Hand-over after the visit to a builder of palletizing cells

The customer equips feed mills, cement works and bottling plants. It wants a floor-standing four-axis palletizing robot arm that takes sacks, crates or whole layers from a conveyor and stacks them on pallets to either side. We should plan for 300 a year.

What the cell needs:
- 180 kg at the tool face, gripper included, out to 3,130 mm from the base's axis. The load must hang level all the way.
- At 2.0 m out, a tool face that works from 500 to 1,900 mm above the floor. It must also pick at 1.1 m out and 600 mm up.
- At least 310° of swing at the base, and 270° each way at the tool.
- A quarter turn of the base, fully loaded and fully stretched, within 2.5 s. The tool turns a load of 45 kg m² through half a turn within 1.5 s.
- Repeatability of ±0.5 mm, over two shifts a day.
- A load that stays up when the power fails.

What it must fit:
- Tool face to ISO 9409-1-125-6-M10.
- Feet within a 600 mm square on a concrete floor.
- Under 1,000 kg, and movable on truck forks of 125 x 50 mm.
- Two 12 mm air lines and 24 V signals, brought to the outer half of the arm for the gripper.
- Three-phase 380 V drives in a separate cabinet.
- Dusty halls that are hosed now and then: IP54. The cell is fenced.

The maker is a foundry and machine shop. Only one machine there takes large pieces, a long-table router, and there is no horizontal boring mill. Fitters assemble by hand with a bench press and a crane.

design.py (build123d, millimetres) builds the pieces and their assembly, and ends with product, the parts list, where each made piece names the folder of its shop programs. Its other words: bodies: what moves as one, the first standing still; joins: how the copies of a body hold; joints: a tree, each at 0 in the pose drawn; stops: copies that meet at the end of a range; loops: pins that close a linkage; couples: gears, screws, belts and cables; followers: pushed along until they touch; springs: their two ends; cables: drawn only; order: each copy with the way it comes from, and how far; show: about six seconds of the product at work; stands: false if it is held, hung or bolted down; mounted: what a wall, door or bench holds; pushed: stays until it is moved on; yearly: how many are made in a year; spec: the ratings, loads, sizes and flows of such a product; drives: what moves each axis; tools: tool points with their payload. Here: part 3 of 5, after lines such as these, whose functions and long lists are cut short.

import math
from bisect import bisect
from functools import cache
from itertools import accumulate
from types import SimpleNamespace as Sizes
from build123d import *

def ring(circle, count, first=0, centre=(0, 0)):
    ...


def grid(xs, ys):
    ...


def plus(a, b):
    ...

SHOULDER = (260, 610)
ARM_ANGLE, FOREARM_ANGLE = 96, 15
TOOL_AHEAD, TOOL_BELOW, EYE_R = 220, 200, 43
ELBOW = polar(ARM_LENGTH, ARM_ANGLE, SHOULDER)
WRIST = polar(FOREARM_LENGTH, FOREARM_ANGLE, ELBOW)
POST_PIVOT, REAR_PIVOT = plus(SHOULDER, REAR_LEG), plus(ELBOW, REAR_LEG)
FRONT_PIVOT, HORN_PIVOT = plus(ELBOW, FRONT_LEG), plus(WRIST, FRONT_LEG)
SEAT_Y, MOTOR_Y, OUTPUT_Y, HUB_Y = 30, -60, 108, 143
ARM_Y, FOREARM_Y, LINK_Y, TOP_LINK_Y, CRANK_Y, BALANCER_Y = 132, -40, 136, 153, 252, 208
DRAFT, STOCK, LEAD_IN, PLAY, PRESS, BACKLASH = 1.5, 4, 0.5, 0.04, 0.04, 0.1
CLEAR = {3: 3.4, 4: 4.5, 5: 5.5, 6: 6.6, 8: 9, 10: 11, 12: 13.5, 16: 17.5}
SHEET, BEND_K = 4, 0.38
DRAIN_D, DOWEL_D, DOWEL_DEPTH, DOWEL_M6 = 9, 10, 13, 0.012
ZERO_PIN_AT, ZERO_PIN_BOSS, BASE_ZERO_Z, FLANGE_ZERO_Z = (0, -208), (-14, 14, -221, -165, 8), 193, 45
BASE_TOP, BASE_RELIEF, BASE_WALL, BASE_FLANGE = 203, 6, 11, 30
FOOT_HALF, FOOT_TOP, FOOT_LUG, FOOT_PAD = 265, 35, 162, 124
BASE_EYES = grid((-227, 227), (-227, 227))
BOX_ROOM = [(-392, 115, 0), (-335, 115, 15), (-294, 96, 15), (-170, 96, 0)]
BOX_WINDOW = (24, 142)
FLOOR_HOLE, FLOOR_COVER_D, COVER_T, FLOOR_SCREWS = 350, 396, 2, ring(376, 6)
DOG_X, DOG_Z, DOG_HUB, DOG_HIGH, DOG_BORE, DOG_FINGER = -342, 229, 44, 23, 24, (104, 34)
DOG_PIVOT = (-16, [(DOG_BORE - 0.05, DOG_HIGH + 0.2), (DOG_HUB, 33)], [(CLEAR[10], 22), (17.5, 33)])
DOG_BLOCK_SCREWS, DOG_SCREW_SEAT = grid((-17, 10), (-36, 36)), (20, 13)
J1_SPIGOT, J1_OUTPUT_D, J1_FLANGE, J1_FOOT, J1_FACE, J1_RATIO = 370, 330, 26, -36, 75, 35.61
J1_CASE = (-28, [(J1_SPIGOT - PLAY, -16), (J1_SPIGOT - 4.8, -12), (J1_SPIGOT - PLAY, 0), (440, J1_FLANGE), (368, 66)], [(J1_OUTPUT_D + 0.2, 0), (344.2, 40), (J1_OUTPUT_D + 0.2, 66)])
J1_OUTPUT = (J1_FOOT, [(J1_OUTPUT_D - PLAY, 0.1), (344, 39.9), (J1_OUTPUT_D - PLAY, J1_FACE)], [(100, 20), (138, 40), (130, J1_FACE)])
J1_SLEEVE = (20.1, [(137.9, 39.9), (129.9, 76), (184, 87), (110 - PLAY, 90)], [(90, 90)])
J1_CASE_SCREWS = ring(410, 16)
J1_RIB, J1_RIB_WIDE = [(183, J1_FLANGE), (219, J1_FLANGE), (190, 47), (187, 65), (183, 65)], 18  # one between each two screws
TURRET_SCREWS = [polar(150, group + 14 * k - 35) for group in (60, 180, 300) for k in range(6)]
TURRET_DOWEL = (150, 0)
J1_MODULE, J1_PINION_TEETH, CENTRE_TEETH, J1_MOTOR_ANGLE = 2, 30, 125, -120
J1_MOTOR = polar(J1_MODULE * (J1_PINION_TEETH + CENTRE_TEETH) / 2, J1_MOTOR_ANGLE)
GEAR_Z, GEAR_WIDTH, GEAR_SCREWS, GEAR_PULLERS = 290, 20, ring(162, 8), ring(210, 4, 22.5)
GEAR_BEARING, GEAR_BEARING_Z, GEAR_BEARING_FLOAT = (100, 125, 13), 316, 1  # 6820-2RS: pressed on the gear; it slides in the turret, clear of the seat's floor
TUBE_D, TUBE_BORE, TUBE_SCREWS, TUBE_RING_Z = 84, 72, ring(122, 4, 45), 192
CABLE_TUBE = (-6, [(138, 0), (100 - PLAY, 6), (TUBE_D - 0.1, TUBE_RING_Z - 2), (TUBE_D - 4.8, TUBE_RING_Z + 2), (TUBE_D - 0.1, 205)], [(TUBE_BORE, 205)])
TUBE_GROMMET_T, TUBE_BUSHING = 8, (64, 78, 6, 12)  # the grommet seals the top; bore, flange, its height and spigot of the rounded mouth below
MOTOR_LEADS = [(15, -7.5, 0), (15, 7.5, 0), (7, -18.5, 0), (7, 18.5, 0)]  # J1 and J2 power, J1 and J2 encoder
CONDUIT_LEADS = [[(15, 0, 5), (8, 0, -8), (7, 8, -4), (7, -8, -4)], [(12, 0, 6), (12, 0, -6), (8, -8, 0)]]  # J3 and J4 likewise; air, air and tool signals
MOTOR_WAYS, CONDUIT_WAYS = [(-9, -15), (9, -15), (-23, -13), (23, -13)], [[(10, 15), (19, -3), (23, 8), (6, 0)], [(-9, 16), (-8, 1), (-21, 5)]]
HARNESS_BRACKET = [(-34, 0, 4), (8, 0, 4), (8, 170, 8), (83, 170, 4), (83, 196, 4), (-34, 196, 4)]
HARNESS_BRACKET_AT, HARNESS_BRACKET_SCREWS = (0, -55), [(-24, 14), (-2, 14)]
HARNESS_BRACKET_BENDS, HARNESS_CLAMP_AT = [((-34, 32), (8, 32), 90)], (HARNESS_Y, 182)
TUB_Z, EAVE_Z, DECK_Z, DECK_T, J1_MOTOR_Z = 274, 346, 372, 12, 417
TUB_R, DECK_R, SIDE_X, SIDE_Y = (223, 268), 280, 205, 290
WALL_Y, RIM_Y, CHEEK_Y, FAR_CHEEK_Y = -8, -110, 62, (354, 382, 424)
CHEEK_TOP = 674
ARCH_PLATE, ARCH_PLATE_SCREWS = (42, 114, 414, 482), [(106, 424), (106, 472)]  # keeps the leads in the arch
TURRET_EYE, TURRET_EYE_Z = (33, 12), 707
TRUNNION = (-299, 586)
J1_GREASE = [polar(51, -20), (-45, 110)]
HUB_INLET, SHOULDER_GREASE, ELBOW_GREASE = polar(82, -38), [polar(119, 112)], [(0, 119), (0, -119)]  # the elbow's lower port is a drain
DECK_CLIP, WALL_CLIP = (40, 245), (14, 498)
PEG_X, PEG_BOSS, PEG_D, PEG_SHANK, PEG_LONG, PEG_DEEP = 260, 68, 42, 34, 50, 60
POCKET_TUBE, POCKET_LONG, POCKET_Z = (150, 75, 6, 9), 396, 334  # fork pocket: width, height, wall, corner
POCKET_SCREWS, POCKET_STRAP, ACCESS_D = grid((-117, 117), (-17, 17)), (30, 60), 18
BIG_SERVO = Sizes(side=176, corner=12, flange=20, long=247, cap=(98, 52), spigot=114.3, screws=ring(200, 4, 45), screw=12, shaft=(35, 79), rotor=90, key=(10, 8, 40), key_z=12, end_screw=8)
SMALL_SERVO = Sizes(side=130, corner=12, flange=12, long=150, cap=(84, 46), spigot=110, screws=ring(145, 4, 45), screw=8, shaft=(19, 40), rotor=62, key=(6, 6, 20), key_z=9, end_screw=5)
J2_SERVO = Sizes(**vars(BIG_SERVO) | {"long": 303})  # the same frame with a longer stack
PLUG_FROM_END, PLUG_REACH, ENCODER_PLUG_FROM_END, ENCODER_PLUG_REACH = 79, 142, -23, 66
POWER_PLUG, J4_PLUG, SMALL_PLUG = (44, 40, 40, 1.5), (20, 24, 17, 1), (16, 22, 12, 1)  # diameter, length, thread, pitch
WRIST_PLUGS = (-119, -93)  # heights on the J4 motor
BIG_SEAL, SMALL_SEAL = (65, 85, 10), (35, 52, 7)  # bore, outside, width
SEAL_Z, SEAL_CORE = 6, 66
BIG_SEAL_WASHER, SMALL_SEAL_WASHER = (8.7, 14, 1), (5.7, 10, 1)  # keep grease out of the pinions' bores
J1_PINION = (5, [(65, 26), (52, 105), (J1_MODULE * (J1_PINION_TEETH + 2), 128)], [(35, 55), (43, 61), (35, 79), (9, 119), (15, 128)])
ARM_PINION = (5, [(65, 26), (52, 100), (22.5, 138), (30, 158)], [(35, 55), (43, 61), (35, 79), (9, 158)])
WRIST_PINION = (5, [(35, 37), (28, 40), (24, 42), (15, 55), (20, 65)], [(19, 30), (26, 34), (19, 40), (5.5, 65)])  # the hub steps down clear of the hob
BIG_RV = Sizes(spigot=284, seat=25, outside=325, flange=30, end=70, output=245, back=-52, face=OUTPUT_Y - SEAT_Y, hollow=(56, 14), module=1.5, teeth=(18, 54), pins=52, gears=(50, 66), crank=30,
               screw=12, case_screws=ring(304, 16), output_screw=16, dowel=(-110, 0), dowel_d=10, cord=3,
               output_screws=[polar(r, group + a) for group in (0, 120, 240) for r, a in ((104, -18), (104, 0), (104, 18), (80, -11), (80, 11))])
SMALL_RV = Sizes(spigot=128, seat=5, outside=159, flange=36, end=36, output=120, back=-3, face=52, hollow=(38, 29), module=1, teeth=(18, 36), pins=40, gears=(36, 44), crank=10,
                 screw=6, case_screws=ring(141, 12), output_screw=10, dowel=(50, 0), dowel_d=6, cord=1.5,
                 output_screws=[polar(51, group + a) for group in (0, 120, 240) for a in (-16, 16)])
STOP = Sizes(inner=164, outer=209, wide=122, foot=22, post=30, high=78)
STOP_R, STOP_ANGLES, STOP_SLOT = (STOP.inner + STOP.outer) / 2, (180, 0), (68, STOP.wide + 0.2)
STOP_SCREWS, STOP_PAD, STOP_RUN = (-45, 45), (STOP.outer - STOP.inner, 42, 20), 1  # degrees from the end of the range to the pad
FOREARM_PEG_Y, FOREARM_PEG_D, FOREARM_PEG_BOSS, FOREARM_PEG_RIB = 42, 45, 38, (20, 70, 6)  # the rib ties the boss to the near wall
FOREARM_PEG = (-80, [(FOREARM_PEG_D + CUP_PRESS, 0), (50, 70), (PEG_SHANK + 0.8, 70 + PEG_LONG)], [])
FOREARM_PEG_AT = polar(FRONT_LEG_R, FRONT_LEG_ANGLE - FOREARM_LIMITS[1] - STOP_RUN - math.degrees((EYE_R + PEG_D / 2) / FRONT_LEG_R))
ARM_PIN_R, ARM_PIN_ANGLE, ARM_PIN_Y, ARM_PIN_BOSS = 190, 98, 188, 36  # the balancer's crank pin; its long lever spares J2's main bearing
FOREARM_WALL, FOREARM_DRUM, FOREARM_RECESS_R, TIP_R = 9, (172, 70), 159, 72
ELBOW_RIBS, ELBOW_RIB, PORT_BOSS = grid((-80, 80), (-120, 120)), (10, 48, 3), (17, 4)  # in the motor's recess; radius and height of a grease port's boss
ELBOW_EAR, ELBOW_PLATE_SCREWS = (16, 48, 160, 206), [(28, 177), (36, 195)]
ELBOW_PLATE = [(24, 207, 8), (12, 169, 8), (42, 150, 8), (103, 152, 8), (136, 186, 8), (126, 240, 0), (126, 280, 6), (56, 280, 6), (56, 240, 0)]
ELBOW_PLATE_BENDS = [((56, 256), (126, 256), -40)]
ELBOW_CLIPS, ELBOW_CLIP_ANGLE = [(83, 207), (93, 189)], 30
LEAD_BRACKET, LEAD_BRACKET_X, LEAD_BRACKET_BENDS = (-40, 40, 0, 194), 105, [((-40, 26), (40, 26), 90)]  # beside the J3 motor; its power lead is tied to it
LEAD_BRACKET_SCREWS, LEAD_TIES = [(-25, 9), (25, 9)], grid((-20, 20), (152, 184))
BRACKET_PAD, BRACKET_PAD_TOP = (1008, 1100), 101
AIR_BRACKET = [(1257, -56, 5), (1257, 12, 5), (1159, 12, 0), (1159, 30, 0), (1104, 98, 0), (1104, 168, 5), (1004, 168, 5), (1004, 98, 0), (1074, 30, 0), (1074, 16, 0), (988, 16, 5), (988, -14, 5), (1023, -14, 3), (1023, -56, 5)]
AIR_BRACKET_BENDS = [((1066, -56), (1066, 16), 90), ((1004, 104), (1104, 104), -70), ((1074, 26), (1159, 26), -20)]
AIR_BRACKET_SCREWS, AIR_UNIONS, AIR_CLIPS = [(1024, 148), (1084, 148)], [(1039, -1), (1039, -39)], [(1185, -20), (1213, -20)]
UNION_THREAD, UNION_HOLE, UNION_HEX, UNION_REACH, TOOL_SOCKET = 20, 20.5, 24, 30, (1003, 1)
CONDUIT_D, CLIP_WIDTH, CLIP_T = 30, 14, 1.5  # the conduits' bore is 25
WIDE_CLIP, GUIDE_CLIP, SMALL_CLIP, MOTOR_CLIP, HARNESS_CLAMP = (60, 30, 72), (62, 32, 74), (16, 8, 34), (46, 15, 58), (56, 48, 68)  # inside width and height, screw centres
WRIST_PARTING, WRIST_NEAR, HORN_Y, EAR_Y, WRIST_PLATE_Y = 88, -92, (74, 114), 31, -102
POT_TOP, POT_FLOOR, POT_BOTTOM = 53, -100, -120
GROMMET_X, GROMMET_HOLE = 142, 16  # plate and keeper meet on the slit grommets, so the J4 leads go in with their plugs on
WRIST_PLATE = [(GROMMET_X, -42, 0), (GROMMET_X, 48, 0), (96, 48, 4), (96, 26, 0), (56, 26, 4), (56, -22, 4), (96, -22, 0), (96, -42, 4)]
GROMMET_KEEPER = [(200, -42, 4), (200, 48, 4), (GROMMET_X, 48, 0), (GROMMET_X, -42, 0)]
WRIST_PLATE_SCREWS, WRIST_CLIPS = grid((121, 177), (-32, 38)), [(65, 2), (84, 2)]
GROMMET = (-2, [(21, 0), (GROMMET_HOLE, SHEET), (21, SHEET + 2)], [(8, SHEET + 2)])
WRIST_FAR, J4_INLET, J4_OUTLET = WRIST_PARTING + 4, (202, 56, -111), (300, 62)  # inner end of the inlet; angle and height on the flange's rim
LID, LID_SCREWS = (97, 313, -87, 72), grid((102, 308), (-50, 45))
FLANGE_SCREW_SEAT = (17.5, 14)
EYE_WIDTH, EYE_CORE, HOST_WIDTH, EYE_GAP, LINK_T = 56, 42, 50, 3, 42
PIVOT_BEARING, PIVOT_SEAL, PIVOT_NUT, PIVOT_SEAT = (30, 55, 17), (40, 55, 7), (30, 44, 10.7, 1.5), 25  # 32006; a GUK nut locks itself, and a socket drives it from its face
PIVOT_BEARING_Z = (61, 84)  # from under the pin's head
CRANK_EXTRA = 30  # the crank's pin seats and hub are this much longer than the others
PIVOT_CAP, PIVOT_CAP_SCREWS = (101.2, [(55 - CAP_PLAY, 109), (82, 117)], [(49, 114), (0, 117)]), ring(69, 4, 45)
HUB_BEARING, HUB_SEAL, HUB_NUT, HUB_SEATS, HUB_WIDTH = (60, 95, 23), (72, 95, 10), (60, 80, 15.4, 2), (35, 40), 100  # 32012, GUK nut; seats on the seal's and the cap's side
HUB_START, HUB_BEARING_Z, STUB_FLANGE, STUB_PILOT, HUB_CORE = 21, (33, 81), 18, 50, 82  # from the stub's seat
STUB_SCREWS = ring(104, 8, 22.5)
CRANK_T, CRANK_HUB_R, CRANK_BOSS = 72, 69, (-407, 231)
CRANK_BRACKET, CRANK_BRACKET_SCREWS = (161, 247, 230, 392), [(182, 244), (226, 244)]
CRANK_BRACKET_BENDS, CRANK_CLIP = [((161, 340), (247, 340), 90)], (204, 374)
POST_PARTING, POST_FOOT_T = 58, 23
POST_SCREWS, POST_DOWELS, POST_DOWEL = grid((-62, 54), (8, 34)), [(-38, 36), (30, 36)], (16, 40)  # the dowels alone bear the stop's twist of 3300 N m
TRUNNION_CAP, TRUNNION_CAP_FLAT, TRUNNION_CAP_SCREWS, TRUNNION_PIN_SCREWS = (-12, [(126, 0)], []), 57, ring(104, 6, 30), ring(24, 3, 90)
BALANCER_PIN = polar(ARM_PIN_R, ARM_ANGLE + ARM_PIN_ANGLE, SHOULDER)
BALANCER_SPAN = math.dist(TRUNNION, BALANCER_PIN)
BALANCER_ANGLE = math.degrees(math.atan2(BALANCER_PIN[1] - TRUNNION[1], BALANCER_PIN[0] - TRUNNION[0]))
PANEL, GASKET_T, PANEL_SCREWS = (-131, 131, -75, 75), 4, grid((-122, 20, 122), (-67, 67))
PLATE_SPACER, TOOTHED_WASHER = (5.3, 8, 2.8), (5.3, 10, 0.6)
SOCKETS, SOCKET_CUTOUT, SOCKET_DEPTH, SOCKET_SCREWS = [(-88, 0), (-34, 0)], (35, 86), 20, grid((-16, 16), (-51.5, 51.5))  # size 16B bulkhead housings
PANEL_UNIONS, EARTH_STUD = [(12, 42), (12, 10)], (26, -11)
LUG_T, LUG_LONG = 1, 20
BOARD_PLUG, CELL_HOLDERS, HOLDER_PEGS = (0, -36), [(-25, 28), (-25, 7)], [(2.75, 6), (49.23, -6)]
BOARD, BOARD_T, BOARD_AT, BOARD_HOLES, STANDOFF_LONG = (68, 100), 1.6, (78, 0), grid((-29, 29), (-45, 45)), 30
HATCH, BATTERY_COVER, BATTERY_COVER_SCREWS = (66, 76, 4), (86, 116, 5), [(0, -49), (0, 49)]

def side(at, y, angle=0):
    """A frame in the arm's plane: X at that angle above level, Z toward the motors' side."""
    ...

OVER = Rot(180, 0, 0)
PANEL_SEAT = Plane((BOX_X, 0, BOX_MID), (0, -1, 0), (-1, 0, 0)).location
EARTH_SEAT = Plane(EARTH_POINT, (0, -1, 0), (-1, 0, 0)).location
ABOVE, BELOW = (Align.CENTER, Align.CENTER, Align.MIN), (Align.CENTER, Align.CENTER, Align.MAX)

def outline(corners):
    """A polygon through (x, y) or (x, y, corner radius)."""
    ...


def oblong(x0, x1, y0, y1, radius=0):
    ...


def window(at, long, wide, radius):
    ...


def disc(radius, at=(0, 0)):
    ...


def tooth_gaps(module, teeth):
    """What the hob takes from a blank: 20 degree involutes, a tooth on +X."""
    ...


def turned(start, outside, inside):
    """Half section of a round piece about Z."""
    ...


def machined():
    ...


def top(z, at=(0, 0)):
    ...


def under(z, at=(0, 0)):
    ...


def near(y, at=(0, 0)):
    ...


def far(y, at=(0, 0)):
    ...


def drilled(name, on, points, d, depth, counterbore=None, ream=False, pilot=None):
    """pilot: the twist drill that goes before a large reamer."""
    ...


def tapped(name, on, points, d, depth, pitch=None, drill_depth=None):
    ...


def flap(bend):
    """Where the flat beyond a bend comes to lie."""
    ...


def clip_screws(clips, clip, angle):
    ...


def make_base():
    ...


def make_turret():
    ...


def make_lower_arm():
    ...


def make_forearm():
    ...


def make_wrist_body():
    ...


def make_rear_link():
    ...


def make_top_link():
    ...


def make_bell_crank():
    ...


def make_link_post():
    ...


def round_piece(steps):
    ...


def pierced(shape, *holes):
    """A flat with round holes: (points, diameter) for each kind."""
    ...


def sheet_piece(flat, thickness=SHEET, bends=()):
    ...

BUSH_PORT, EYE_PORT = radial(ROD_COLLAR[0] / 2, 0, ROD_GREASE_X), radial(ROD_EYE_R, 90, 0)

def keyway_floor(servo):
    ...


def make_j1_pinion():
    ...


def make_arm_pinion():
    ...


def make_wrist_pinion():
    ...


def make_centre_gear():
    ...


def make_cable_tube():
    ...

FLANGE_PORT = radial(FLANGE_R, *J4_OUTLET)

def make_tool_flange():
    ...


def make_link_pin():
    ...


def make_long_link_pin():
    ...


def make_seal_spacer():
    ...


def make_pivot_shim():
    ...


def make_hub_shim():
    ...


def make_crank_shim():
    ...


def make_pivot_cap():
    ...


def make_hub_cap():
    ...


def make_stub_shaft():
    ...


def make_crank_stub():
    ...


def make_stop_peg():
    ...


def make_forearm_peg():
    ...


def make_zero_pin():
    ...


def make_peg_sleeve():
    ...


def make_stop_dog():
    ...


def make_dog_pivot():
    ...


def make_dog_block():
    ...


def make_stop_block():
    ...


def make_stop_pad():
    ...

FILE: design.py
# ======== Fork pockets, covers and brackets


def make_fork_pocket():
    wide, high, wall, corner = POCKET_TUBE
    with BuildPart() as pocket:
        with BuildSketch(Plane.YZ):
            add(oblong(-high / 2, high / 2, 0, wide, corner))
            add(oblong(wall - high / 2, high / 2 - wall, wall, wide - wall, corner - wall), mode=Mode.SUBTRACT)
        extrude(amount=POCKET_LONG / 2, both=True)
        drilled("access holes", top(wide), POCKET_SCREWS, ACCESS_D, wall + 1)
        drilled("screw holes", under(0), POCKET_SCREWS, CLEAR[10], wall + 1)
        machined()
    return pocket.part


def pocket_strap_flat():
    return pierced(window((0, 0), *POCKET_STRAP, 3), ([(0, v) for _, v in POCKET_SCREWS[:2]], ACCESS_D))


def make_pocket_strap():
    return sheet_piece(pocket_strap_flat())


def floor_cover_flat():
    return pierced(disc(FLOOR_COVER_D / 2), (FLOOR_SCREWS, CLEAR[5]))


def make_floor_cover():
    return sheet_piece(floor_cover_flat(), COVER_T)


SOCKET_HOLES = [plus(at, screw) for at in SOCKETS for screw in SOCKET_SCREWS]
STANDOFFS, HATCH_SCREWS = [[plus(BOARD_AT, hole) for hole in holes] for holes in (BOARD_HOLES, BATTERY_COVER_SCREWS)]
HARNESS_BRACKET_HOLES = [plus(HARNESS_BRACKET_AT, (-u, v)) for u, v in HARNESS_BRACKET_SCREWS]


def connector_plate_flat():
    with BuildSketch() as flat:
        add(pierced(oblong(*PANEL, 6), (PANEL_SCREWS + [EARTH_STUD], CLEAR[5]), (PANEL_UNIONS, UNION_HOLE)))
        with Locations(*SOCKETS):
            RectangleRounded(*SOCKET_CUTOUT, 3, mode=Mode.SUBTRACT)
        add(window(BOARD_AT, *HATCH), mode=Mode.SUBTRACT)
    return flat.sketch


def tapped_sheet(flat, bends, *threads):
    """A bent bracket with tapped holes: (face, points, size) for each kind."""
    with BuildPart() as bracket:
        add(sheet_piece(flat, bends=bends))
        for on, points, size in threads:
            tapped("screws", Plane(on * Pos(0, 0, SHEET)), points, size, SHEET + 2)
        machined()
    return bracket.part


def make_connector_plate():
    return tapped_sheet(connector_plate_flat(), (), (Pos(), SOCKET_HOLES, 4), (Pos(), STANDOFFS, 3), (Pos(), HATCH_SCREWS + HARNESS_BRACKET_HOLES, 5))


def battery_cover_flat():
    return pierced(window((0, 0), *BATTERY_COVER), (BATTERY_COVER_SCREWS, CLEAR[5]))


def make_battery_cover():
    return sheet_piece(battery_cover_flat())


def battery_gasket_flat():
    with BuildSketch() as flat:
        add(pierced(window((0, 0), *BATTERY_COVER), (BATTERY_COVER_SCREWS, PLATE_SPACER[1])))
        add(window((0, 0), *HATCH), mode=Mode.SUBTRACT)
    return flat.sketch


def make_battery_gasket():
    return sheet_piece(battery_gasket_flat(), GASKET_T)


def gasket_flat():
    with BuildSketch() as flat:
        add(pierced(oblong(*PANEL, 6), (PANEL_SCREWS, PLATE_SPACER[1])))
        RectangleRounded(2 * BOX_ROOM[0][1], BOX_WINDOW[1] - BOX_WINDOW[0], 4, mode=Mode.SUBTRACT)
    return flat.sketch


def make_plate_gasket():
    return sheet_piece(gasket_flat(), GASKET_T)


def harness_grommet_flat():
    holes = [([way], d) for way, (d, _, _) in zip(sum(CONDUIT_WAYS, MOTOR_WAYS), sum(CONDUIT_LEADS, MOTOR_LEADS))]
    return pierced(disc(TUBE_BORE / 2 + 0.4), *holes)  # the knife cuts that let the cables in are left out


def make_harness_grommet():
    return sheet_piece(harness_grommet_flat(), TUBE_GROMMET_T)


def harness_bracket_flat():
    return pierced(outline(HARNESS_BRACKET), (HARNESS_BRACKET_SCREWS, CLEAR[5]))


def make_harness_bracket():
    return tapped_sheet(harness_bracket_flat(), HARNESS_BRACKET_BENDS, (flap(HARNESS_BRACKET_BENDS[0]), clip_screws([HARNESS_CLAMP_AT], HARNESS_CLAMP, 0), 4))


def crank_bracket_flat():
    return pierced(oblong(*CRANK_BRACKET, 4), (CRANK_BRACKET_SCREWS, CLEAR[8]))


def make_crank_bracket():
    return tapped_sheet(crank_bracket_flat(), CRANK_BRACKET_BENDS, (flap(CRANK_BRACKET_BENDS[0]), clip_screws([CRANK_CLIP], GUIDE_CLIP, 0), 4))


def elbow_plate_flat():
    return pierced(outline(ELBOW_PLATE), (ELBOW_PLATE_SCREWS, CLEAR[6]))


def make_elbow_plate():
    return tapped_sheet(elbow_plate_flat(), ELBOW_PLATE_BENDS, (Pos(), clip_screws(ELBOW_CLIPS, WIDE_CLIP, ELBOW_CLIP_ANGLE), 4))


def arch_plate_flat():
    return pierced(oblong(*ARCH_PLATE, 4), (ARCH_PLATE_SCREWS, CLEAR[5]))


def make_arch_plate():
    return sheet_piece(arch_plate_flat())


def lead_bracket_flat():
    return pierced(oblong(*LEAD_BRACKET, 4), (LEAD_BRACKET_SCREWS + LEAD_TIES, CLEAR[5]))


def make_lead_bracket():
    return sheet_piece(lead_bracket_flat(), bends=LEAD_BRACKET_BENDS)


def air_bracket_flat():
    return pierced(outline(AIR_BRACKET), (AIR_BRACKET_SCREWS, CLEAR[6]), (AIR_UNIONS + [TOOL_SOCKET], UNION_HOLE))


def make_air_bracket():
    return tapped_sheet(air_bracket_flat(), AIR_BRACKET_BENDS, (Pos(), clip_screws(AIR_CLIPS, SMALL_CLIP, 90), 4))


GROMMETS = [(GROMMET_X, POT_FLOOR - z) for z in WRIST_PLUGS]


def wrist_plate_flat():
    return pierced(outline(WRIST_PLATE), (WRIST_PLATE_SCREWS[:2], CLEAR[5]), (GROMMETS, GROMMET_HOLE))


def make_wrist_plate():
    return tapped_sheet(wrist_plate_flat(), (), (Pos(), clip_screws(WRIST_CLIPS, SMALL_CLIP, 90), 4))


def grommet_keeper_flat():
    return pierced(outline(GROMMET_KEEPER), (WRIST_PLATE_SCREWS[2:], CLEAR[5]), (GROMMETS, GROMMET_HOLE))


def make_grommet_keeper():
    return sheet_piece(grommet_keeper_flat())


def wrist_lid_flat():
    return pierced(oblong(*LID, 6), (LID_SCREWS, CLEAR[4]), ([(TOOL_AHEAD, 0)], SMALL_SERVO.cap[0] + 1))


def make_wrist_lid():
    return sheet_piece(wrist_lid_flat(), COVER_T)


def make_battery_board():
    pegs = [plus(holder, peg) for holder in CELL_HOLDERS for peg in HOLDER_PEGS]
    return sheet_piece(pierced(window((0, 0), *BOARD, 0), (BOARD_HOLES, 3.2), (pegs, 2.64)), BOARD_T)


# ======== Bought parts


@cache
def cap_screw(d, long):
    """ISO 4762."""
    head = {3: 5.5, 4: 7, 5: 8.5, 6: 10, 8: 13, 10: 16, 12: 18, 16: 24}[d]
    with BuildPart() as screw:
        revolve(turned(-long, [(d, 0), (head, d)], []), Axis.Z)
        hex_socket(d, {3: 2.5, 4: 3, 5: 4, 6: 5, 8: 6, 10: 8, 12: 10, 16: 14}[d], d / 2)
    return screw.part


@cache
def button_screw(d, long):
    """ISO 7380."""
    head, high = {4: 7.6, 5: 9.5, 6: 10.5, 8: 14}[d] / 2, 0.55 * d
    with BuildPart() as screw:
        revolve(Plane.XZ * outline([(0, -long), (d / 2, -long), (d / 2, 0), (head, 0), (head, 0.2 * high), (0.8 * head, 0.65 * high), (0.5 * head, high), (0, high)]), Axis.Z)
        hex_socket(high, {4: 2.5, 5: 3, 6: 4, 8: 5}[d], 0.3 * d)
    return screw.part


def hexagon(across):
    return outline(ring(across / math.cos(math.pi / 6), 6))


def hex_socket(z, across, depth):
    extrude(top(z) * hexagon(across), -depth, mode=Mode.SUBTRACT)


def plain_holes(z, points, d, depth):
    with Locations(*[(*p, z) for p in points]):
        Cylinder(d / 2, abs(depth), align=ABOVE if depth > 0 else BELOW, mode=Mode.SUBTRACT)


def servo_rooms(servo):
    """From and to z of the rooms for rotor, brake and encoder."""
    return (-servo.long + 62, -servo.flange - 14), (-servo.long + 10, -servo.long + 48), (-servo.long - servo.cap[1] + 5, -servo.long - 4)


def servo_sockets(servo):
    """Where the power plug and the encoder plug sit."""
    if servo is SMALL_SERVO:
        return [(Pos(GROMMET_X - TOOL_AHEAD, 0, z) * Rot(0, 0, 90), plug) for z, plug in zip(WRIST_PLUGS, (J4_PLUG, SMALL_PLUG))]
    return (Pos(0, PLUG_REACH, PLUG_FROM_END - servo.long), POWER_PLUG), (Pos(0, ENCODER_PLUG_REACH, ENCODER_PLUG_FROM_END - servo.long), SMALL_PLUG)


def servo_housing(servo):
    half, (rotor, brake, encoder) = servo.side / 2, servo_rooms(servo)
    with BuildPart() as housing:
        with BuildSketch() as square:
            Rectangle(servo.side, servo.side)
            chamfer(square.vertices(), servo.corner)
        extrude(amount=-servo.long)
        with BuildSketch(top(-servo.flange)):
            with PolarLocations(math.hypot(*servo.screws[0]) + 20 * math.sqrt(2), 4, 45, rotate=False):
                RectangleRounded(2.2 * servo.screw + 40, 2.2 * servo.screw + 40, servo.screw)
        extrude(amount=-servo.long, mode=Mode.SUBTRACT)
        revolve(turned(-servo.long - servo.cap[1], [(servo.cap[0] - 6, 3 - servo.long - servo.cap[1]), (servo.cap[0], 0), (servo.spigot - PLAY, 3.2)], []), Axis.Z)
        if servo is not SMALL_SERVO:
            extrude(near(half + 12, (0, PLUG_FROM_END - servo.long)) * window((0, 0), 58, 58, 6), 13)
        for place, (d, _, thread, _) in servo_sockets(servo):
            extrude(place * (near(-d / 2 + 2) * disc(thread / 2)), 0.6 * d + 4)
        plain_holes(0, servo.screws, CLEAR[servo.screw], -servo.flange)
        plain_holes(4, [(0, 0)], servo.shaft[0] + 0.05, encoder[0] - 4)
        for (low, high), d in ((rotor, servo.rotor + 1), (brake, servo.rotor + 16), (encoder, servo.cap[0] - 14)):
            plain_holes(low, [(0, 0)], d, high - low)
    return housing.part


def servo_rotor(servo):
    (d, long), (rotor, _, encoder) = servo.shaft, servo_rooms(servo)
    with BuildPart() as shaft:
        revolve(turned(encoder[0] + 12, [(10, encoder[1] + 2), (d - 0.01, rotor[0] + 0.1), (servo.rotor, rotor[1] - 0.1), (d - 0.01, long)], [(0, long - 3.2 * servo.end_screw), (servo.end_screw, long)]), Axis.Z)
        add(shaft_key(servo), mode=Mode.SUBTRACT)
    return shaft.part


def servo_brake(servo):
    low, high = servo_rooms(servo)[1]
    return round_piece((low, [(servo.rotor + 16, high - 12), (servo.rotor, high - 5), (servo.rotor + 12, high)], [(servo.shaft[0] + 0.3, high)]))


def servo_encoder(servo):
    low, high = servo_rooms(servo)[2]
    return round_piece((low, [(48, high - 6), (servo.cap[0] - 14, high)], [(0, low + 10), (10.1, high)]))


def shaft_key(servo):
    """DIN 6885 A, in the motor's frame."""
    wide, high, long = servo.key
    with BuildPart() as key:
        with BuildSketch(Plane.YZ.offset(keyway_floor(servo) - 0.3)):
            with Locations((0, servo.key_z + long / 2)):
                SlotOverall(long, wide, rotation=90)
        extrude(amount=-high)
    return key.part


def angled_plug(d, long, thread, _):
    """A keyed round plug: origin in its elbow, socket toward -Y, cable toward +X."""
    with BuildPart() as plug:
        extrude(near(0) * disc(d / 2 + 1), d / 2 + 3)
        extrude(near(d / 2 - 2) * disc(d / 2), d / 2 - 2)
        fillet(plug.faces().sort_by(Axis.Y)[-1].edges(), d / 4)
        extrude(Plane.YZ * disc(0.33 * d), long)
        extrude(near(-d / 2 + 2) * disc(thread / 2), 5, mode=Mode.SUBTRACT)
    return plug.part


def j1_reducer_case():
    with BuildPart() as case:
        revolve(turned(*J1_CASE), Axis.Z)
        rib = extrude(Plane.XZ * outline(J1_RIB), J1_RIB_WIDE / 2, both=True, mode=Mode.PRIVATE)
        with PolarLocations(0, len(J1_CASE_SCREWS), 180 / len(J1_CASE_SCREWS)):
            add(rib)
        plain_holes(0, J1_CASE_SCREWS, CLEAR[12], J1_FLANGE)
    return case.part


def j1_reducer_output():
    with BuildPart() as output:
        revolve(turned(*J1_OUTPUT), Axis.Z)
        plain_holes(J1_FOOT, TURRET_SCREWS, CLEAR[12], J1_FACE - J1_FOOT)
        plain_holes(J1_FOOT, TUBE_SCREWS, 6, 14)
        plain_holes(J1_FACE, [TURRET_DOWEL], DOWEL_D, -12)
    return output.part


def j1_reducer_input():
    with BuildPart() as sleeve:
        revolve(turned(*J1_SLEEVE), Axis.Z)
        plain_holes(GEAR_Z - BASE_TOP, GEAR_SCREWS, 8, -12)
    return sleeve.part


def crank_places(rv):
    return ring(rv.module * sum(rv.teeth), 3, 60)


def reducer_case(rv):
    groove = (-rv.seat / 2 - 0.7 * rv.cord, -rv.seat / 2 + 0.7 * rv.cord)
    outside = [(rv.spigot - PLAY, groove[0]), (rv.spigot - 1.6 * rv.cord, groove[1]), (rv.spigot - PLAY, 0), (rv.outside, rv.flange)] + [(rv.spigot, rv.end)] * (rv.end > rv.flange)
    with BuildPart() as case:
        revolve(turned(-rv.seat, outside, [(rv.output + 0.2, 4), (rv.output + 8.2, rv.end - 14), (rv.output + 0.2, rv.end)]), Axis.Z)
        plain_holes(0, rv.case_screws, CLEAR[rv.screw], rv.flange)
        if rv is SMALL_RV:
            plain_holes(rv.flange, rv.case_screws, 11, -8)
    return case.part


def reducer_output(rv):
    with BuildPart() as output:
        revolve(turned(rv.back, [(rv.output - PLAY, 4.1), (rv.output + 8, rv.end - 14.1), (rv.output - PLAY, rv.face)], [rv.hollow, (rv.module * (rv.teeth[0] + 8), rv.face)]), Axis.Z)
        plain_holes(rv.gears[0] - 0.1, crank_places(rv), rv.module * (rv.teeth[1] + 5), rv.face)
        plain_holes(rv.back, crank_places(rv), rv.crank + 0.05, rv.face - rv.back)
        plain_holes(7.9, crank_places(rv), rv.crank + 3.2, 14.2)
        plain_holes(rv.face, rv.output_screws, rv.output_screw, -1.25 * rv.output_screw - 9)
        plain_holes(rv.face, [rv.dowel], rv.dowel_d, -rv.dowel_d - 2)
    return output.part


def reducer_crank(rv):
    """One of a reducer's three crankshafts, with its spur gear."""
    with BuildPart() as crank:
        revolve(turned(rv.back + 2, [(rv.crank, 8), (rv.crank + 3, 22), (rv.crank, rv.gears[0]), (rv.module * (rv.teeth[1] + 2), rv.gears[1])], []), Axis.Z)
        extrude([top(rv.gears[0]) * gap for gap in tooth_gaps(rv.module, rv.teeth[1])], rv.gears[1] - rv.gears[0], dir=(0, 0, 1), mode=Mode.SUBTRACT)
    return crank.part


def taper_ring(bearing, outer):
    """Cup, or cone with its rollers, of a tapered roller bearing; the cone goes in from +Z."""
    (bore, outside, wide), gap = bearing, 0.02 if outer else -0.02
    seat, small, large = (outside if outer else bore) / 2, bore / 2 + 0.27 * (outside - bore), bore / 2 + 0.42 * (outside - bore)
    with BuildPart() as race:
        revolve(Plane.XZ * outline([(seat, 0), (small + gap, 0), (large + gap, wide), (seat, wide)]), Axis.Z)
    return race.part


def spherical_ring(bearing, outer):
    """Outer ring with its seals, or inner ring with its rollers, of a spherical roller bearing."""
    (bore, outside, wide), gap = bearing, 0.02 if outer else -0.02
    with BuildPart() as race:
        add(plain_ring(*bearing))
        with Locations((0, 0, wide / 2)):
            Sphere(bore / 2 + 0.38 * (outside - bore) + gap, mode=Mode.SUBTRACT if outer else Mode.INTERSECT)
    return race.part


def plain_ring(bore, outside, wide):
    return round_piece((0, [(outside, wide)], [(bore, wide)]))


def washer_flat(bore, outside):
    return pierced(disc(outside / 2), ([(0, 0)], bore))


def washer(bore, outside, thick):
    return sheet_piece(washer_flat(bore, outside), thick)


def lip_seal(bore, outside, wide):
    """As fitted: the jacket's oversize and the lip's spring are left out"""
    a, b = bore / 2, outside / 2
    with BuildPart() as seal:
        revolve(Plane.XZ * outline([(a + 1, 0), (b, 0), (b, wide), (b - 2, wide), (b - 2, 2), (a + 3, 2), (a + 2.5, wide - 1), (a, wide - 1), (a, wide - 2.5)]), Axis.Z)
    return seal.part


def wiper(bore, outside, wide):
    """A slim sealing ring; its lip looks outward, along +Z, and lets spent grease pass."""
    a, b = bore / 2, outside / 2
    with BuildPart() as seal:
        revolve(Plane.XZ * outline([(a + 1, 0), (b, 0), (b, wide), (b - 1, wide), (b - 1.5, 1.5), (a + 0.8, wide), (a, wide), (a, wide - 1)]), Axis.Z)
    return seal.part


def o_ring(bore_d, cord):
    """Stretched a little onto its groove, and squeezed a fifth by that bore."""
    with BuildPart() as seal:
        Torus(bore_d / 2 - 0.3 * cord, cord / 2)
    return seal.part


def locknut(d, outside, high, _):
    with BuildPart() as nut:
        revolve(turned(0, [(outside - 5, 1), (outside, high)], [(d, high)]), Axis.Z)
        with PolarLocations(outside / 2, 4):
            Box(4.5, 5 + d / 30, 3 * high, mode=Mode.SUBTRACT)
    return nut.part


def hex_nut(d, across, high):
    with BuildPart() as nut:
        extrude(hexagon(across), high)
        Hole(d / 2)
    return nut.part


def eyebolt():
    """DIN 580 M16."""
    with BuildPart() as bolt:
        revolve(Plane.XZ * outline([(0, -26), (8, -26), (8, 0), (17.5, 0), (17.5, 5), (9, 14), (0, 14)]), Axis.Z)
        with Locations(near(0, (0, 35))):
            Torus(24.5, 7)
    return bolt.part


def grease_nipple(thread, across):
    """DIN 71412 A, with a taper thread."""
    with BuildPart() as nipple:
        revolve(turned(-5.5, [(thread, 0), (4.5, 9), (6.5, 13)], []), Axis.Z)
        extrude(hexagon(across), 4)
    return nipple.part


def screw_plug(thread, long):
    """DIN 906: its taper thread seals."""
    with BuildPart() as plug:
        revolve(turned(-long, [(thread, 0)], []), Axis.Z)
        hex_socket(0, thread / 2, long / 2)
    return plug.part


def tube_bushing():
    bore, flange, high, spigot = TUBE_BUSHING
    with BuildPart() as bushing:
        revolve(Plane.XZ * outline([(bore / 2, -spigot, 2), (TUBE_BORE / 2, -spigot, 1), (TUBE_BORE / 2, 0), (flange / 2, 0), (flange / 2, high, 1), (bore / 2, high, 5.5)]), Axis.Z)
    return bushing.part


def tool_socket():
    """Keyed round bulkhead socket; the sheet lies on z = 0."""
    with BuildPart() as socket:
        revolve(turned(-UNION_REACH, [(14, -UNION_REACH + 8), (21, 0), (UNION_THREAD, 20)], [(0, 10), (16, 20)]), Axis.Z)
        extrude(hexagon(UNION_HEX), -6)
        extrude(top(10) * oblong(6.5, 9, -1, 1), 9)
    return socket.part


def saddle_clip(wide, high, centres):
    a, b, foot = wide / 2, wide / 2 + CLIP_T, centres / 2 + 5
    with BuildPart() as clip:
        extrude(Plane.XZ * outline([(-foot, 0), (-a, 0), (-a, high, high / 2), (a, high, high / 2), (a, 0), (foot, 0), (foot, CLIP_T), (b, CLIP_T), (b, high + CLIP_T, high / 2 + CLIP_T),
                                    (-b, high + CLIP_T, high / 2 + CLIP_T), (-b, CLIP_T), (-foot, CLIP_T)]), CLIP_WIDTH / 2, both=True)
        plain_holes(0, [(-centres / 2, 0), (centres / 2, 0)], CLEAR[4], CLIP_T)
    return clip.part


def air_union():
    """Push-in bulkhead union for 12 mm tube; the sheet lies on z = 0."""
    with BuildPart() as union:
        revolve(turned(-UNION_REACH, [(17, -UNION_REACH + 4), (21, 0), (UNION_THREAD, 18), (16, 26)], [(12, -UNION_REACH + 14), (9, 14), (12, 26)]), Axis.Z)
        extrude(pierced(hexagon(UNION_HEX), ([(0, 0)], 14)), -8)
    return union.part


def heavy_socket():
    """Bulkhead housing, size 16B, with its insert and two locking levers."""
    with BuildPart() as socket:
        extrude(window((0, 0), 43, 113, 5), 4)
        extrude(window((0, 0), 42, 93, 6), 29)
        extrude(top(29) * window((0, 0), 35, 85, 4), -12, mode=Mode.SUBTRACT)
        extrude(window((0, 0), 34, 84, 3), -SOCKET_DEPTH)
        for way in (1, -1):
            for x in (-24, 21):
                extrude(Plane.YZ.offset(x) * outline([(way * 24, 8), (way * 36, 6), (way * 66, 42), (way * 58, 50)]), 3)
            extrude(Plane.YZ * disc(4.5, (way * 61, 45)), 22, both=True)
        plain_holes(0, SOCKET_SCREWS, CLEAR[4], 4)
    return socket.part


def earth_lug():
    with BuildPart() as lug:
        extrude(pierced(oblong(-LUG_LONG, 5, -5, 5, 4), ([(0, 0)], CLEAR[5])), LUG_T)
        extrude(Plane.YZ.offset(-LUG_LONG) * disc(3, (0, 3.2)), 9)
    return lug.part


def standoff():
    with BuildPart() as post:
        extrude(hexagon(5.5), STANDOFF_LONG)
        Cylinder(1.5, SHEET, align=BELOW)
        plain_holes(STANDOFF_LONG, [(0, 0)], 3, -8)
    return post.part


# ======== Places


def at(frames, points, z, way=Pos()):
    """A place for each point of a pattern, in each frame."""
    return [frame * Pos(*p, z) * way for frame in (frames if isinstance(frames, list) else [frames]) for p in points]


def on_axis(frames, z, way=Pos()):
    return at(frames, [(0, 0)], z, way)


def back_to_back(frames, heights, bearing):
    return [frame * place for frame in frames for place in (Pos(0, 0, heights[0] + bearing[2]) * OVER, Pos(0, 0, heights[1]))]


def cranks(frames, rv):
    return [frame * Pos(*p) * Rot(0, 0, 60 + 120 * k + 180 / rv.teeth[1]) for frame in frames for k, p in enumerate(crank_places(rv))]


def placed(piece, places):
    return [place * piece for place in places]


FLOOR, J1_SEAT = Pos(), Pos(0, 0, BASE_TOP)
ARM, FOREARM, CRANK_AT = side(SHOULDER, ARM_Y, ARM_ANGLE), side(ELBOW, FOREARM_Y, FOREARM_ANGLE), side(ELBOW, CRANK_Y)
WRIST_AT, BALANCER = Pos(WRIST[0], 0, WRIST[1]), side(TRUNNION, BALANCER_Y, BALANCER_ANGLE)
ROD_AXIS = BALANCER * Plane.YZ.location
CASES = [side(SHOULDER, SEAT_Y) * OVER, side(ELBOW, SEAT_Y, FOREARM_ANGLE) * OVER]
OUTPUTS = [side(joint, SEAT_Y, ARM_ANGLE) * OVER for joint in (SHOULDER, ELBOW)]
J4_SEAT, J4_MOTOR = [WRIST_AT * Pos(TOOL_AHEAD, 0, z) * OVER for z in (POT_BOTTOM, POT_FLOOR)]
MOTORS = [Pos(*J1_MOTOR, J1_MOTOR_Z) * Rot(0, 0, J1_MOTOR_ANGLE + 180) * OVER, *on_axis(CASES, MOTOR_Y - SEAT_Y)]
ROTORS = [MOTORS[0] * Rot(0, 0, 180 / J1_PINION_TEETH), *on_axis(OUTPUTS, MOTOR_Y - SEAT_Y)]
PINION_ENDS = on_axis(ROTORS[0], J1_PINION[2][-2][1]) + on_axis(ROTORS[1:], ARM_PINION[2][-1][1])
PLUG_TURNS = (0, 180, 0)

SERVOS = (BIG_SERVO, J2_SERVO, BIG_SERVO)
POWER_PLUGS, ENCODER_PLUGS = [[motor * servo_sockets(servo)[k][0] * Rot(0, turn, 0) for motor, servo, turn in zip(MOTORS, SERVOS, PLUG_TURNS)] for k in (0, 1)]
WRIST_PLUG_PLACES = [J4_MOTOR * socket for socket, _ in servo_sockets(SMALL_SERVO)]
GEAR_AT, TUBE_AT, PEG_AT = Rot(0, 0, J1_MOTOR_ANGLE), J1_SEAT * Pos(0, 0, J1_FOOT), Pos(PEG_X, 0, TUB_Z)
PIN_REACH = EYE_WIDTH / 2 + EYE_GAP + HOST_WIDTH
PIVOTS = [side(POST_PIVOT, LINK_Y - PIN_REACH, ARM_ANGLE) * OVER, side(REAR_PIVOT, LINK_Y + PIN_REACH, ARM_ANGLE),
          side(FRONT_PIVOT, TOP_LINK_Y + PIN_REACH, FOREARM_ANGLE), side(HORN_PIVOT, TOP_LINK_Y - PIN_REACH, FOREARM_ANGLE) * OVER]
STUBS = [side(ELBOW, HUB_Y) * OVER * Rot(0, 0, -ARM_ANGLE), side(WRIST, EAR_Y)]
HUBS = [side(ELBOW, HUB_Y) * OVER, side(WRIST, EAR_Y, FOREARM_ANGLE)]
HUB_ENDS = on_axis(HUBS[0], CRANK_EXTRA) + HUBS[1:]
HUB_BEARINGS = back_to_back(HUBS[:1], plus(HUB_BEARING_Z, (0, CRANK_EXTRA)), HUB_BEARING) + back_to_back(HUBS[1:], HUB_BEARING_Z, HUB_BEARING)
STOP_BLOCKS = [case * Rot(0, 0, -angle) * Pos(STOP_R, 0) for case, angle in zip(CASES, STOP_ANGLES)]
STOP_PADS = [STOP_BLOCKS[k] * face(way * STOP.post / 2, (0, STOP.high - 0.5 - STOP_PAD[1] / 2)).location for k, face, way in ((0, near, -1), (0, far, 1), (1, far, 1))]
FOREARM_PEG_SEAT = FOREARM * under(FOREARM_Y - FOREARM_PEG_Y, FOREARM_PEG_AT).location
ROD_EYE_AT = BALANCER * Pos(BALANCER_SPAN, 0)
TRUNNIONS = [side(TRUNNION, WALL_Y) * OVER, side(TRUNNION, FAR_CHEEK_Y[2])]
CRANK_PIN_AT, POST_AT = side(BALANCER_PIN, ARM_PIN_Y) * OVER, Pos(POST_PIVOT[0], 0, 0)
POCKETS = [near(-SIDE_Y, (0, POCKET_Z)).location, far(SIDE_Y, (0, POCKET_Z)).location]
PANEL_AT = PANEL_SEAT * Pos(0, 0, PLATE_SPACER[2])  # the spacers hold the foam to 30 % of squeeze
HATCH_AT, HARNESS_SEAT = PANEL_AT * Pos(*BOARD_AT, SHEET), PANEL_AT * Pos(*HARNESS_BRACKET_AT) * Rot(0, 180, 0)
EARTH_LUGS = at(PANEL_AT, [EARTH_STUD], 0, OVER) + [EARTH_SEAT]
DOG_AT = Pos(DOG_X, 0, DOG_Z)
BOARD_PLACE = PANEL_AT * Pos(*BOARD_AT, -STANDOFF_LONG - BOARD_T)
WALL_AT, LEAD_BRACKET_AT = near(WALL_Y).location, FOREARM * Pos(LEAD_BRACKET_X, 0, FOREARM_Y - MOTOR_Y + 2) * Rot(0, 0, -90)
CRANK_BRACKET_AT, ELBOW_PLATE_AT = CRANK_AT * Pos(0, 0, -CRANK_T / 2 - SHEET), FOREARM * Pos(0, 0, FOREARM_DRUM[1])
AIR_FLANGE = flap(AIR_BRACKET_BENDS[2]) * flap(AIR_BRACKET_BENDS[1])
AIR_HOLE = (AIR_FLANGE * Pos(*AIR_BRACKET_SCREWS[0])).position
AIR_BRACKET_AT = FOREARM * Pos(0, BRACKET_PAD_TOP - AIR_HOLE.Y, -AIR_HOLE.Z)
WRIST_PLATE_AT = side(WRIST, WRIST_PLATE_Y)
GUIDE_AT = CRANK_BRACKET_AT * flap(CRANK_BRACKET_BENDS[0]) * Pos(*CRANK_CLIP) * OVER
WIDE_CLIPS = at(ELBOW_PLATE_AT, ELBOW_CLIPS, SHEET, Rot(0, 0, ELBOW_CLIP_ANGLE))
DECK_CLIP_AT, WALL_CLIP_AT = Pos(*DECK_CLIP, DECK_Z), side(WALL_CLIP, WALL_Y)
CLAMP_AT = HARNESS_SEAT * flap(HARNESS_BRACKET_BENDS[0]) * Pos(*HARNESS_CLAMP_AT) * OVER
SMALL_CLIPS = at(AIR_BRACKET_AT, AIR_CLIPS, SHEET, Rot(0, 0, 90)) + at(WRIST_PLATE_AT, WRIST_CLIPS, SHEET, Rot(0, 0, 90))
CLIP_SCREWS = [place for frames, clip in ((GUIDE_AT, GUIDE_CLIP), (WIDE_CLIPS, WIDE_CLIP), (SMALL_CLIPS, SMALL_CLIP), (CLAMP_AT, HARNESS_CLAMP))
               for place in at(frames, clip_screws([(0, 0)], clip, 0), CLIP_T)]
UNIONS = at(PANEL_AT, PANEL_UNIONS, 0) + at(AIR_BRACKET_AT * flap(AIR_BRACKET_BENDS[0]), AIR_UNIONS, 0)
TOOL_SOCKET_AT = AIR_BRACKET_AT * flap(AIR_BRACKET_BENDS[0]) * Pos(*TOOL_SOCKET)
J1_PORTS, ELBOW_PORTS = at(FLOOR, J1_GREASE, DECK_Z), at(side(ELBOW, MOTOR_Y, FOREARM_ANGLE), ELBOW_GREASE, 2 + PORT_BOSS[1])
GREASE_INLETS = [J1_PORTS[0], *at(OUTPUTS, [HUB_INLET], HUB_Y - SEAT_Y), WRIST_AT * far(WRIST_FAR, J4_INLET[::2]).location]
GREASE_OUTLETS = [J1_PORTS[1], *at(side(SHOULDER, MOTOR_Y), SHOULDER_GREASE, 2), ELBOW_PORTS[0], J4_SEAT * FLANGE_PORT.location]
BALANCER_PORTS = on_axis(TRUNNIONS, TRUNNION_CAP[0], OVER) + [ROD_AXIS * BUSH_PORT.location, ROD_EYE_AT * EYE_PORT.location]

if __name__ == "__main__":
    assembly = Compound(children=[
        FLOOR * make_base(),  # Base-1
        Pos(0, 0, BASE_RELIEF - COVER_T) * make_floor_cover(),  # Floor cover-1
        *placed(button_screw(5, 12), at(FLOOR, FLOOR_SCREWS, BASE_RELIEF - COVER_T, OVER)),  # Floor screw
        *placed(eyebolt(), [Pos(x, y, FOOT_TOP) * Rot(0, 0, math.copysign(35, x * y)) for x, y in BASE_EYES] + at(FLOOR, [TURRET_EYE], TURRET_EYE_Z)),  # Eyebolt
        PANEL_SEAT * make_plate_gasket(),  # Plate gasket-1
        *placed(washer(*PLATE_SPACER), at(PANEL_SEAT, PANEL_SCREWS, 0) + at(HATCH_AT, BATTERY_COVER_SCREWS, 0)),  # Plate spacer
        PANEL_AT * make_connector_plate(),  # Connector plate-1
        *placed(cap_screw(5, 16), at(PANEL_AT, PANEL_SCREWS, SHEET)),  # Plate screw
        *placed(earth_lug(), EARTH_LUGS),  # Earth lug
        *placed(washer(*TOOTHED_WASHER), on_axis(EARTH_LUGS, LUG_T)),  # Toothed washer
        *placed(cap_screw(5, 12), on_axis(EARTH_LUGS, LUG_T + TOOTHED_WASHER[2])),  # Earth screw
        PANEL_AT * Pos(*EARTH_STUD, SHEET) * hex_nut(5, 8, 4.7),  # Earth nut-1
        *placed(heavy_socket(), at(PANEL_AT, SOCKETS[:1], SHEET)),  # Power socket
        *placed(heavy_socket(), at(PANEL_AT, SOCKETS[1:], SHEET)),  # Signal socket
        *placed(cap_screw(4, 8), at(PANEL_AT, SOCKET_HOLES, SHEET + 4)),  # Socket screw
        *placed(standoff(), at(PANEL_AT, STANDOFFS, 0, OVER)),  # Standoff
        BOARD_PLACE * make_battery_board(),  # Battery board-1
        *placed(cap_screw(3, 6), at(BOARD_PLACE, BOARD_HOLES, 0, OVER)),  # Board screw
        HATCH_AT * make_battery_gasket(),  # Battery gasket-1
        HATCH_AT * Pos(0, 0, PLATE_SPACER[2]) * make_battery_cover(),  # Battery cover-1
        *placed(cap_screw(5, 12), at(HATCH_AT, BATTERY_COVER_SCREWS, PLATE_SPACER[2] + SHEET)),  # Battery cover screw
        *placed(air_union(), UNIONS),  # Air union
        *placed(hex_nut(UNION_THREAD, UNION_HEX, 5), on_axis(UNIONS + [TOOL_SOCKET_AT], SHEET)),  # Union nut
        TOOL_SOCKET_AT * tool_socket(),  # Tool socket-1
        HARNESS_SEAT * make_harness_bracket(),  # Harness bracket-1
        *placed(cap_screw(5, 8), at(HARNESS_SEAT, HARNESS_BRACKET_SCREWS, SHEET)),  # Harness bracket screw
        CLAMP_AT * saddle_clip(*HARNESS_CLAMP),  # Harness clamp-1
        DOG_AT * make_dog_block(),  # Dog block-1
        *placed(cap_screw(12, 60), at(DOG_AT, DOG_BLOCK_SCREWS, -DOG_SCREW_SEAT[1])),  # Dog block screw
        DOG_AT * make_stop_dog(),  # Stop dog-1
        DOG_AT * make_dog_pivot(),  # Dog pivot-1
        DOG_AT * Pos(0, 0, DOG_PIVOT[2][0][1]) * cap_screw(10, 55),  # Dog screw-1

        J1_SEAT * j1_reducer_case(),  # J1 reducer case-1
        J1_SEAT * j1_reducer_output(),  # J1 reducer output-1
        J1_SEAT * GEAR_AT * j1_reducer_input(),  # J1 reducer input-1
        J1_SEAT * Pos(0, 0, -14) * o_ring(J1_SPIGOT, 3),  # J1 O-ring-1
        *placed(cap_screw(12, 45), at(J1_SEAT, J1_CASE_SCREWS, J1_FLANGE)),  # J1 case screw
        TUBE_AT * make_cable_tube(),  # Cable tube-1
        TUBE_AT * Pos(0, 0, TUBE_RING_Z) * o_ring(TUBE_D, 3),  # Tube O-ring-1
        *placed(cap_screw(6, 16), at(TUBE_AT, TUBE_SCREWS, CABLE_TUBE[0], OVER)),  # Tube screw
        TUBE_AT * Pos(0, 0, CABLE_TUBE[0]) * OVER * tube_bushing(),  # Tube bushing-1
        Pos(0, 0, DECK_Z - TUBE_GROMMET_T - 1) * make_harness_grommet(),  # Harness grommet-1
        Pos(0, 0, GEAR_Z) * GEAR_AT * make_centre_gear(),  # Centre gear-1
        *placed(cap_screw(8, 20), at(GEAR_AT, GEAR_SCREWS, GEAR_Z + GEAR_WIDTH - 10)),  # Gear screw
        Pos(0, 0, GEAR_BEARING_Z) * plain_ring(GEAR_BEARING[0], 112.4, GEAR_BEARING[2]),  # Gear bearing inner-1
        Pos(0, 0, GEAR_BEARING_Z) * plain_ring(112.5, *GEAR_BEARING[1:]),  # Gear bearing outer-1
        FLOOR * make_turret(),  # Turret-1
        *placed(cap_screw(12, 130), at(J1_SEAT, TURRET_SCREWS, J1_FOOT, OVER)),  # Turret screw
        *placed(round_piece((0, [(DOWEL_D + DOWEL_M6, 24)], [])), at(J1_SEAT, [TURRET_DOWEL], J1_FACE - 12) + at(OUTPUTS, [BIG_RV.dowel], BIG_RV.face - 12)),  # Dowel
        PEG_AT * make_stop_peg(),  # Stop peg-1
        FOREARM_PEG_SEAT * make_forearm_peg(),  # Forearm peg-1
        *placed(make_peg_sleeve(), [PEG_AT] + on_axis(FOREARM_PEG_SEAT, FOREARM_PEG[1][-1][1])),  # Peg sleeve
        Pos(*ZERO_PIN_AT, TUB_Z) * make_zero_pin(),  # Zero pin-1
        *placed(make_fork_pocket(), POCKETS),  # Fork pocket
        *placed(make_pocket_strap(), at(POCKETS, [(u, 0) for u, _ in POCKET_SCREWS[::2]], POCKET_TUBE[0])),  # Pocket strap
        *placed(cap_screw(10, 25), at(POCKETS, POCKET_SCREWS, POCKET_TUBE[2])),  # Pocket screw
        *placed(grease_nipple(10, 11), GREASE_INLETS),  # Grease nipple
        *placed(screw_plug(10, 8), GREASE_OUTLETS + ELBOW_PORTS[1:]),  # Grease plug

        *placed(servo_housing(BIG_SERVO), MOTORS[::2]),  # Servo stator
        *placed(servo_rotor(BIG_SERVO), ROTORS[::2]),  # Servo rotor
        MOTORS[1] * servo_housing(J2_SERVO),  # J2 servo stator-1
        ROTORS[1] * servo_rotor(J2_SERVO),  # J2 servo rotor-1
        MOTORS[1] * servo_brake(J2_SERVO),  # J2 servo brake-1
        MOTORS[1] * servo_encoder(J2_SERVO),  # J2 servo encoder-1
        *placed(servo_brake(BIG_SERVO), MOTORS[::2]),  # Servo brake
        *placed(servo_encoder(BIG_SERVO), MOTORS[::2]),  # Servo encoder
        *placed(shaft_key(BIG_SERVO), ROTORS),  # Motor key
        ROTORS[0] * make_j1_pinion(),  # J1 pinion-1
        *placed(make_arm_pinion(), ROTORS[1:]),  # Arm pinion
        *placed(washer(*BIG_SEAL_WASHER), PINION_ENDS),  # Bonded washer
        PINION_ENDS[0] * Pos(0, 0, BIG_SEAL_WASHER[2]) * cap_screw(8, 60),  # J1 pinion screw-1
        *placed(cap_screw(8, 100), on_axis(PINION_ENDS[1:], BIG_SEAL_WASHER[2])),  # Arm pinion screw
        *placed(lip_seal(*BIG_SEAL), on_axis(MOTORS, SEAL_Z)),  # Motor seal
        *placed(cap_screw(12, 40), at(MOTORS, BIG_SERVO.screws, -BIG_SERVO.flange, OVER)),  # Motor screw
        *placed(angled_plug(*POWER_PLUG), POWER_PLUGS),  # Power plug
        *placed(angled_plug(*SMALL_PLUG), ENCODER_PLUGS + WRIST_PLUG_PLACES[1:]),  # Small plug
        WRIST_PLUG_PLACES[0] * angled_plug(*J4_PLUG),  # J4 power plug-1

        *placed(reducer_case(BIG_RV), CASES),  # Arm reducer case
        *placed(reducer_output(BIG_RV), OUTPUTS),  # Arm reducer output
        *placed(reducer_crank(BIG_RV), cranks(OUTPUTS, BIG_RV)),  # Arm reducer gear
        *placed(o_ring(BIG_RV.spigot, BIG_RV.cord), on_axis(CASES, -BIG_RV.seat / 2)),  # Arm O-ring
        *placed(cap_screw(12, 55), at(CASES, BIG_RV.case_screws, BIG_RV.flange)),  # Case screw
        *placed(cap_screw(16, 60), at(OUTPUTS, BIG_RV.output_screws, HUB_Y - SEAT_Y)),  # Output screw
        *placed(make_stop_block(), on_axis(STOP_BLOCKS, 0, Plane.YZ.location)),  # Stop block
        *placed(make_stop_pad(), STOP_PADS),  # Stop pad
        *placed(cap_screw(12, 45), at(STOP_BLOCKS, grid([0], STOP_SCREWS), STOP.foot)),  # Stop screw
        ARM * make_lower_arm(),  # Lower arm-1
        FOREARM * make_forearm(),  # Forearm-1

        WRIST_AT * make_wrist_body(),  # Wrist body-1
        J4_MOTOR * servo_housing(SMALL_SERVO),  # J4 servo stator-1
        J4_MOTOR * servo_rotor(SMALL_SERVO),  # J4 servo rotor-1
        J4_MOTOR * servo_brake(SMALL_SERVO),  # J4 servo brake-1
        J4_MOTOR * servo_encoder(SMALL_SERVO),  # J4 servo encoder-1
        J4_MOTOR * shaft_key(SMALL_SERVO),  # J4 key-1
        J4_MOTOR * make_wrist_pinion(),  # Wrist pinion-1
        J4_MOTOR * Pos(0, 0, WRIST_PINION[2][-1][1]) * washer(*SMALL_SEAL_WASHER),  # J4 bonded washer-1
        J4_MOTOR * Pos(0, 0, WRIST_PINION[2][-1][1] + SMALL_SEAL_WASHER[2]) * cap_screw(5, 35),  # J4 pinion screw-1
        J4_MOTOR * Pos(0, 0, SEAL_Z) * lip_seal(*SMALL_SEAL),  # J4 seal-1
        *placed(cap_screw(8, 30), at(J4_MOTOR, SMALL_SERVO.screws, -SMALL_SERVO.flange, OVER)),  # J4 motor screw
        J4_SEAT * reducer_case(SMALL_RV),  # J4 reducer case-1
        J4_SEAT * reducer_output(SMALL_RV),  # J4 reducer output-1
        *placed(reducer_crank(SMALL_RV), cranks([J4_SEAT], SMALL_RV)),  # J4 reducer gear
        J4_SEAT * Pos(0, 0, -SMALL_RV.seat / 2) * o_ring(SMALL_RV.spigot, SMALL_RV.cord),  # J4 O-ring-1
        *placed(cap_screw(6, 40), at(J4_SEAT, SMALL_RV.case_screws, SMALL_RV.flange - 8)),  # J4 case screw
        J4_SEAT * Pos(*SMALL_RV.dowel, SMALL_RV.face - 8) * round_piece((0, [(SMALL_RV.dowel_d + DOWEL_M6, 16)], [])),  # Flange dowel-1
        J4_SEAT * make_tool_flange(),  # Tool flange-1
        *placed(cap_screw(SMALL_RV.output_screw, 30), at(J4_SEAT, SMALL_RV.output_screws, TOOL_BELOW + POT_BOTTOM - FLANGE_SCREW_SEAT[1])),  # Flange screw
        WRIST_AT * Pos(0, 0, POT_TOP) * make_wrist_lid(),  # Wrist lid-1
        *placed(button_screw(4, 10), at(WRIST_AT, LID_SCREWS, POT_TOP + COVER_T)),  # Lid screw
        WRIST_PLATE_AT * make_wrist_plate(),  # Wrist plate-1
        WRIST_PLATE_AT * make_grommet_keeper(),  # Grommet keeper-1
        *placed(cap_screw(5, 12), at(WRIST_PLATE_AT, WRIST_PLATE_SCREWS, SHEET)),  # Wrist plate screw
        *placed(round_piece(GROMMET), at(WRIST_PLATE_AT, GROMMETS, 0)),  # Grommet

        POST_AT * Pos(0, 0, POST_PIVOT[1]) * make_link_post(),  # Link post-1
        *placed(round_piece((0, [(POST_DOWEL[0] + DOWEL_M6, POST_DOWEL[1])], [])), at(POST_AT, POST_DOWELS, CHEEK_TOP - POST_DOWEL[1] / 2)),  # Post dowel
        *placed(cap_screw(12, 45), at(POST_AT, POST_SCREWS, CHEEK_TOP + POST_FOOT_T)),  # Post screw
        side(POST_PIVOT, LINK_Y, ARM_ANGLE) * make_rear_link(),  # Rear link-1
        side(FRONT_PIVOT, TOP_LINK_Y, FOREARM_ANGLE) * make_top_link(),  # Top link-1
        CRANK_AT * make_bell_crank(),  # Bell crank-1
        *placed(make_link_pin(), PIVOTS[::3]),  # Link pin
        *placed(make_long_link_pin(), on_axis(PIVOTS[1:3], -CRANK_EXTRA)),  # Long link pin
        *placed(make_seal_spacer(), PIVOTS),  # Seal spacer
        *placed(make_pivot_shim(), PIVOTS),  # Pivot shim
        *placed(make_pivot_cap(), PIVOTS),  # Pivot cap
        *placed(taper_ring(PIVOT_BEARING, False), back_to_back(PIVOTS, PIVOT_BEARING_Z, PIVOT_BEARING)),  # Pivot bearing cone
        *placed(taper_ring(PIVOT_BEARING, True), back_to_back(PIVOTS, PIVOT_BEARING_Z, PIVOT_BEARING)),  # Pivot bearing cup
        *placed(lip_seal(*PIVOT_SEAL), on_axis(PIVOTS, PIVOT_BEARING_Z[0] - PIVOT_SEAL[2])),  # Pivot seal
        *placed(locknut(*PIVOT_NUT), on_axis(PIVOTS, PIVOT_BEARING_Z[1] + PIVOT_BEARING[2])),  # Pivot locknut
        *placed(button_screw(5, 20), at(PIVOTS, PIVOT_CAP_SCREWS, PIVOT_CAP[1][-1][1])),  # Pivot cap screw
        STUBS[0] * make_crank_stub(),  # Crank stub-1
        STUBS[1] * make_stub_shaft(),  # Stub shaft-1
        *placed(cap_screw(10, 25), at(STUBS, STUB_SCREWS, STUB_FLANGE - 10)),  # Stub screw
        HUBS[0] * make_crank_shim(),  # Crank shim-1
        HUBS[1] * make_hub_shim(),  # Hub shim-1
        *placed(make_hub_cap(), HUB_ENDS),  # Hub cap
        *placed(taper_ring(HUB_BEARING, False), HUB_BEARINGS),  # Hub bearing cone
        *placed(taper_ring(HUB_BEARING, True), HUB_BEARINGS),  # Hub bearing cup
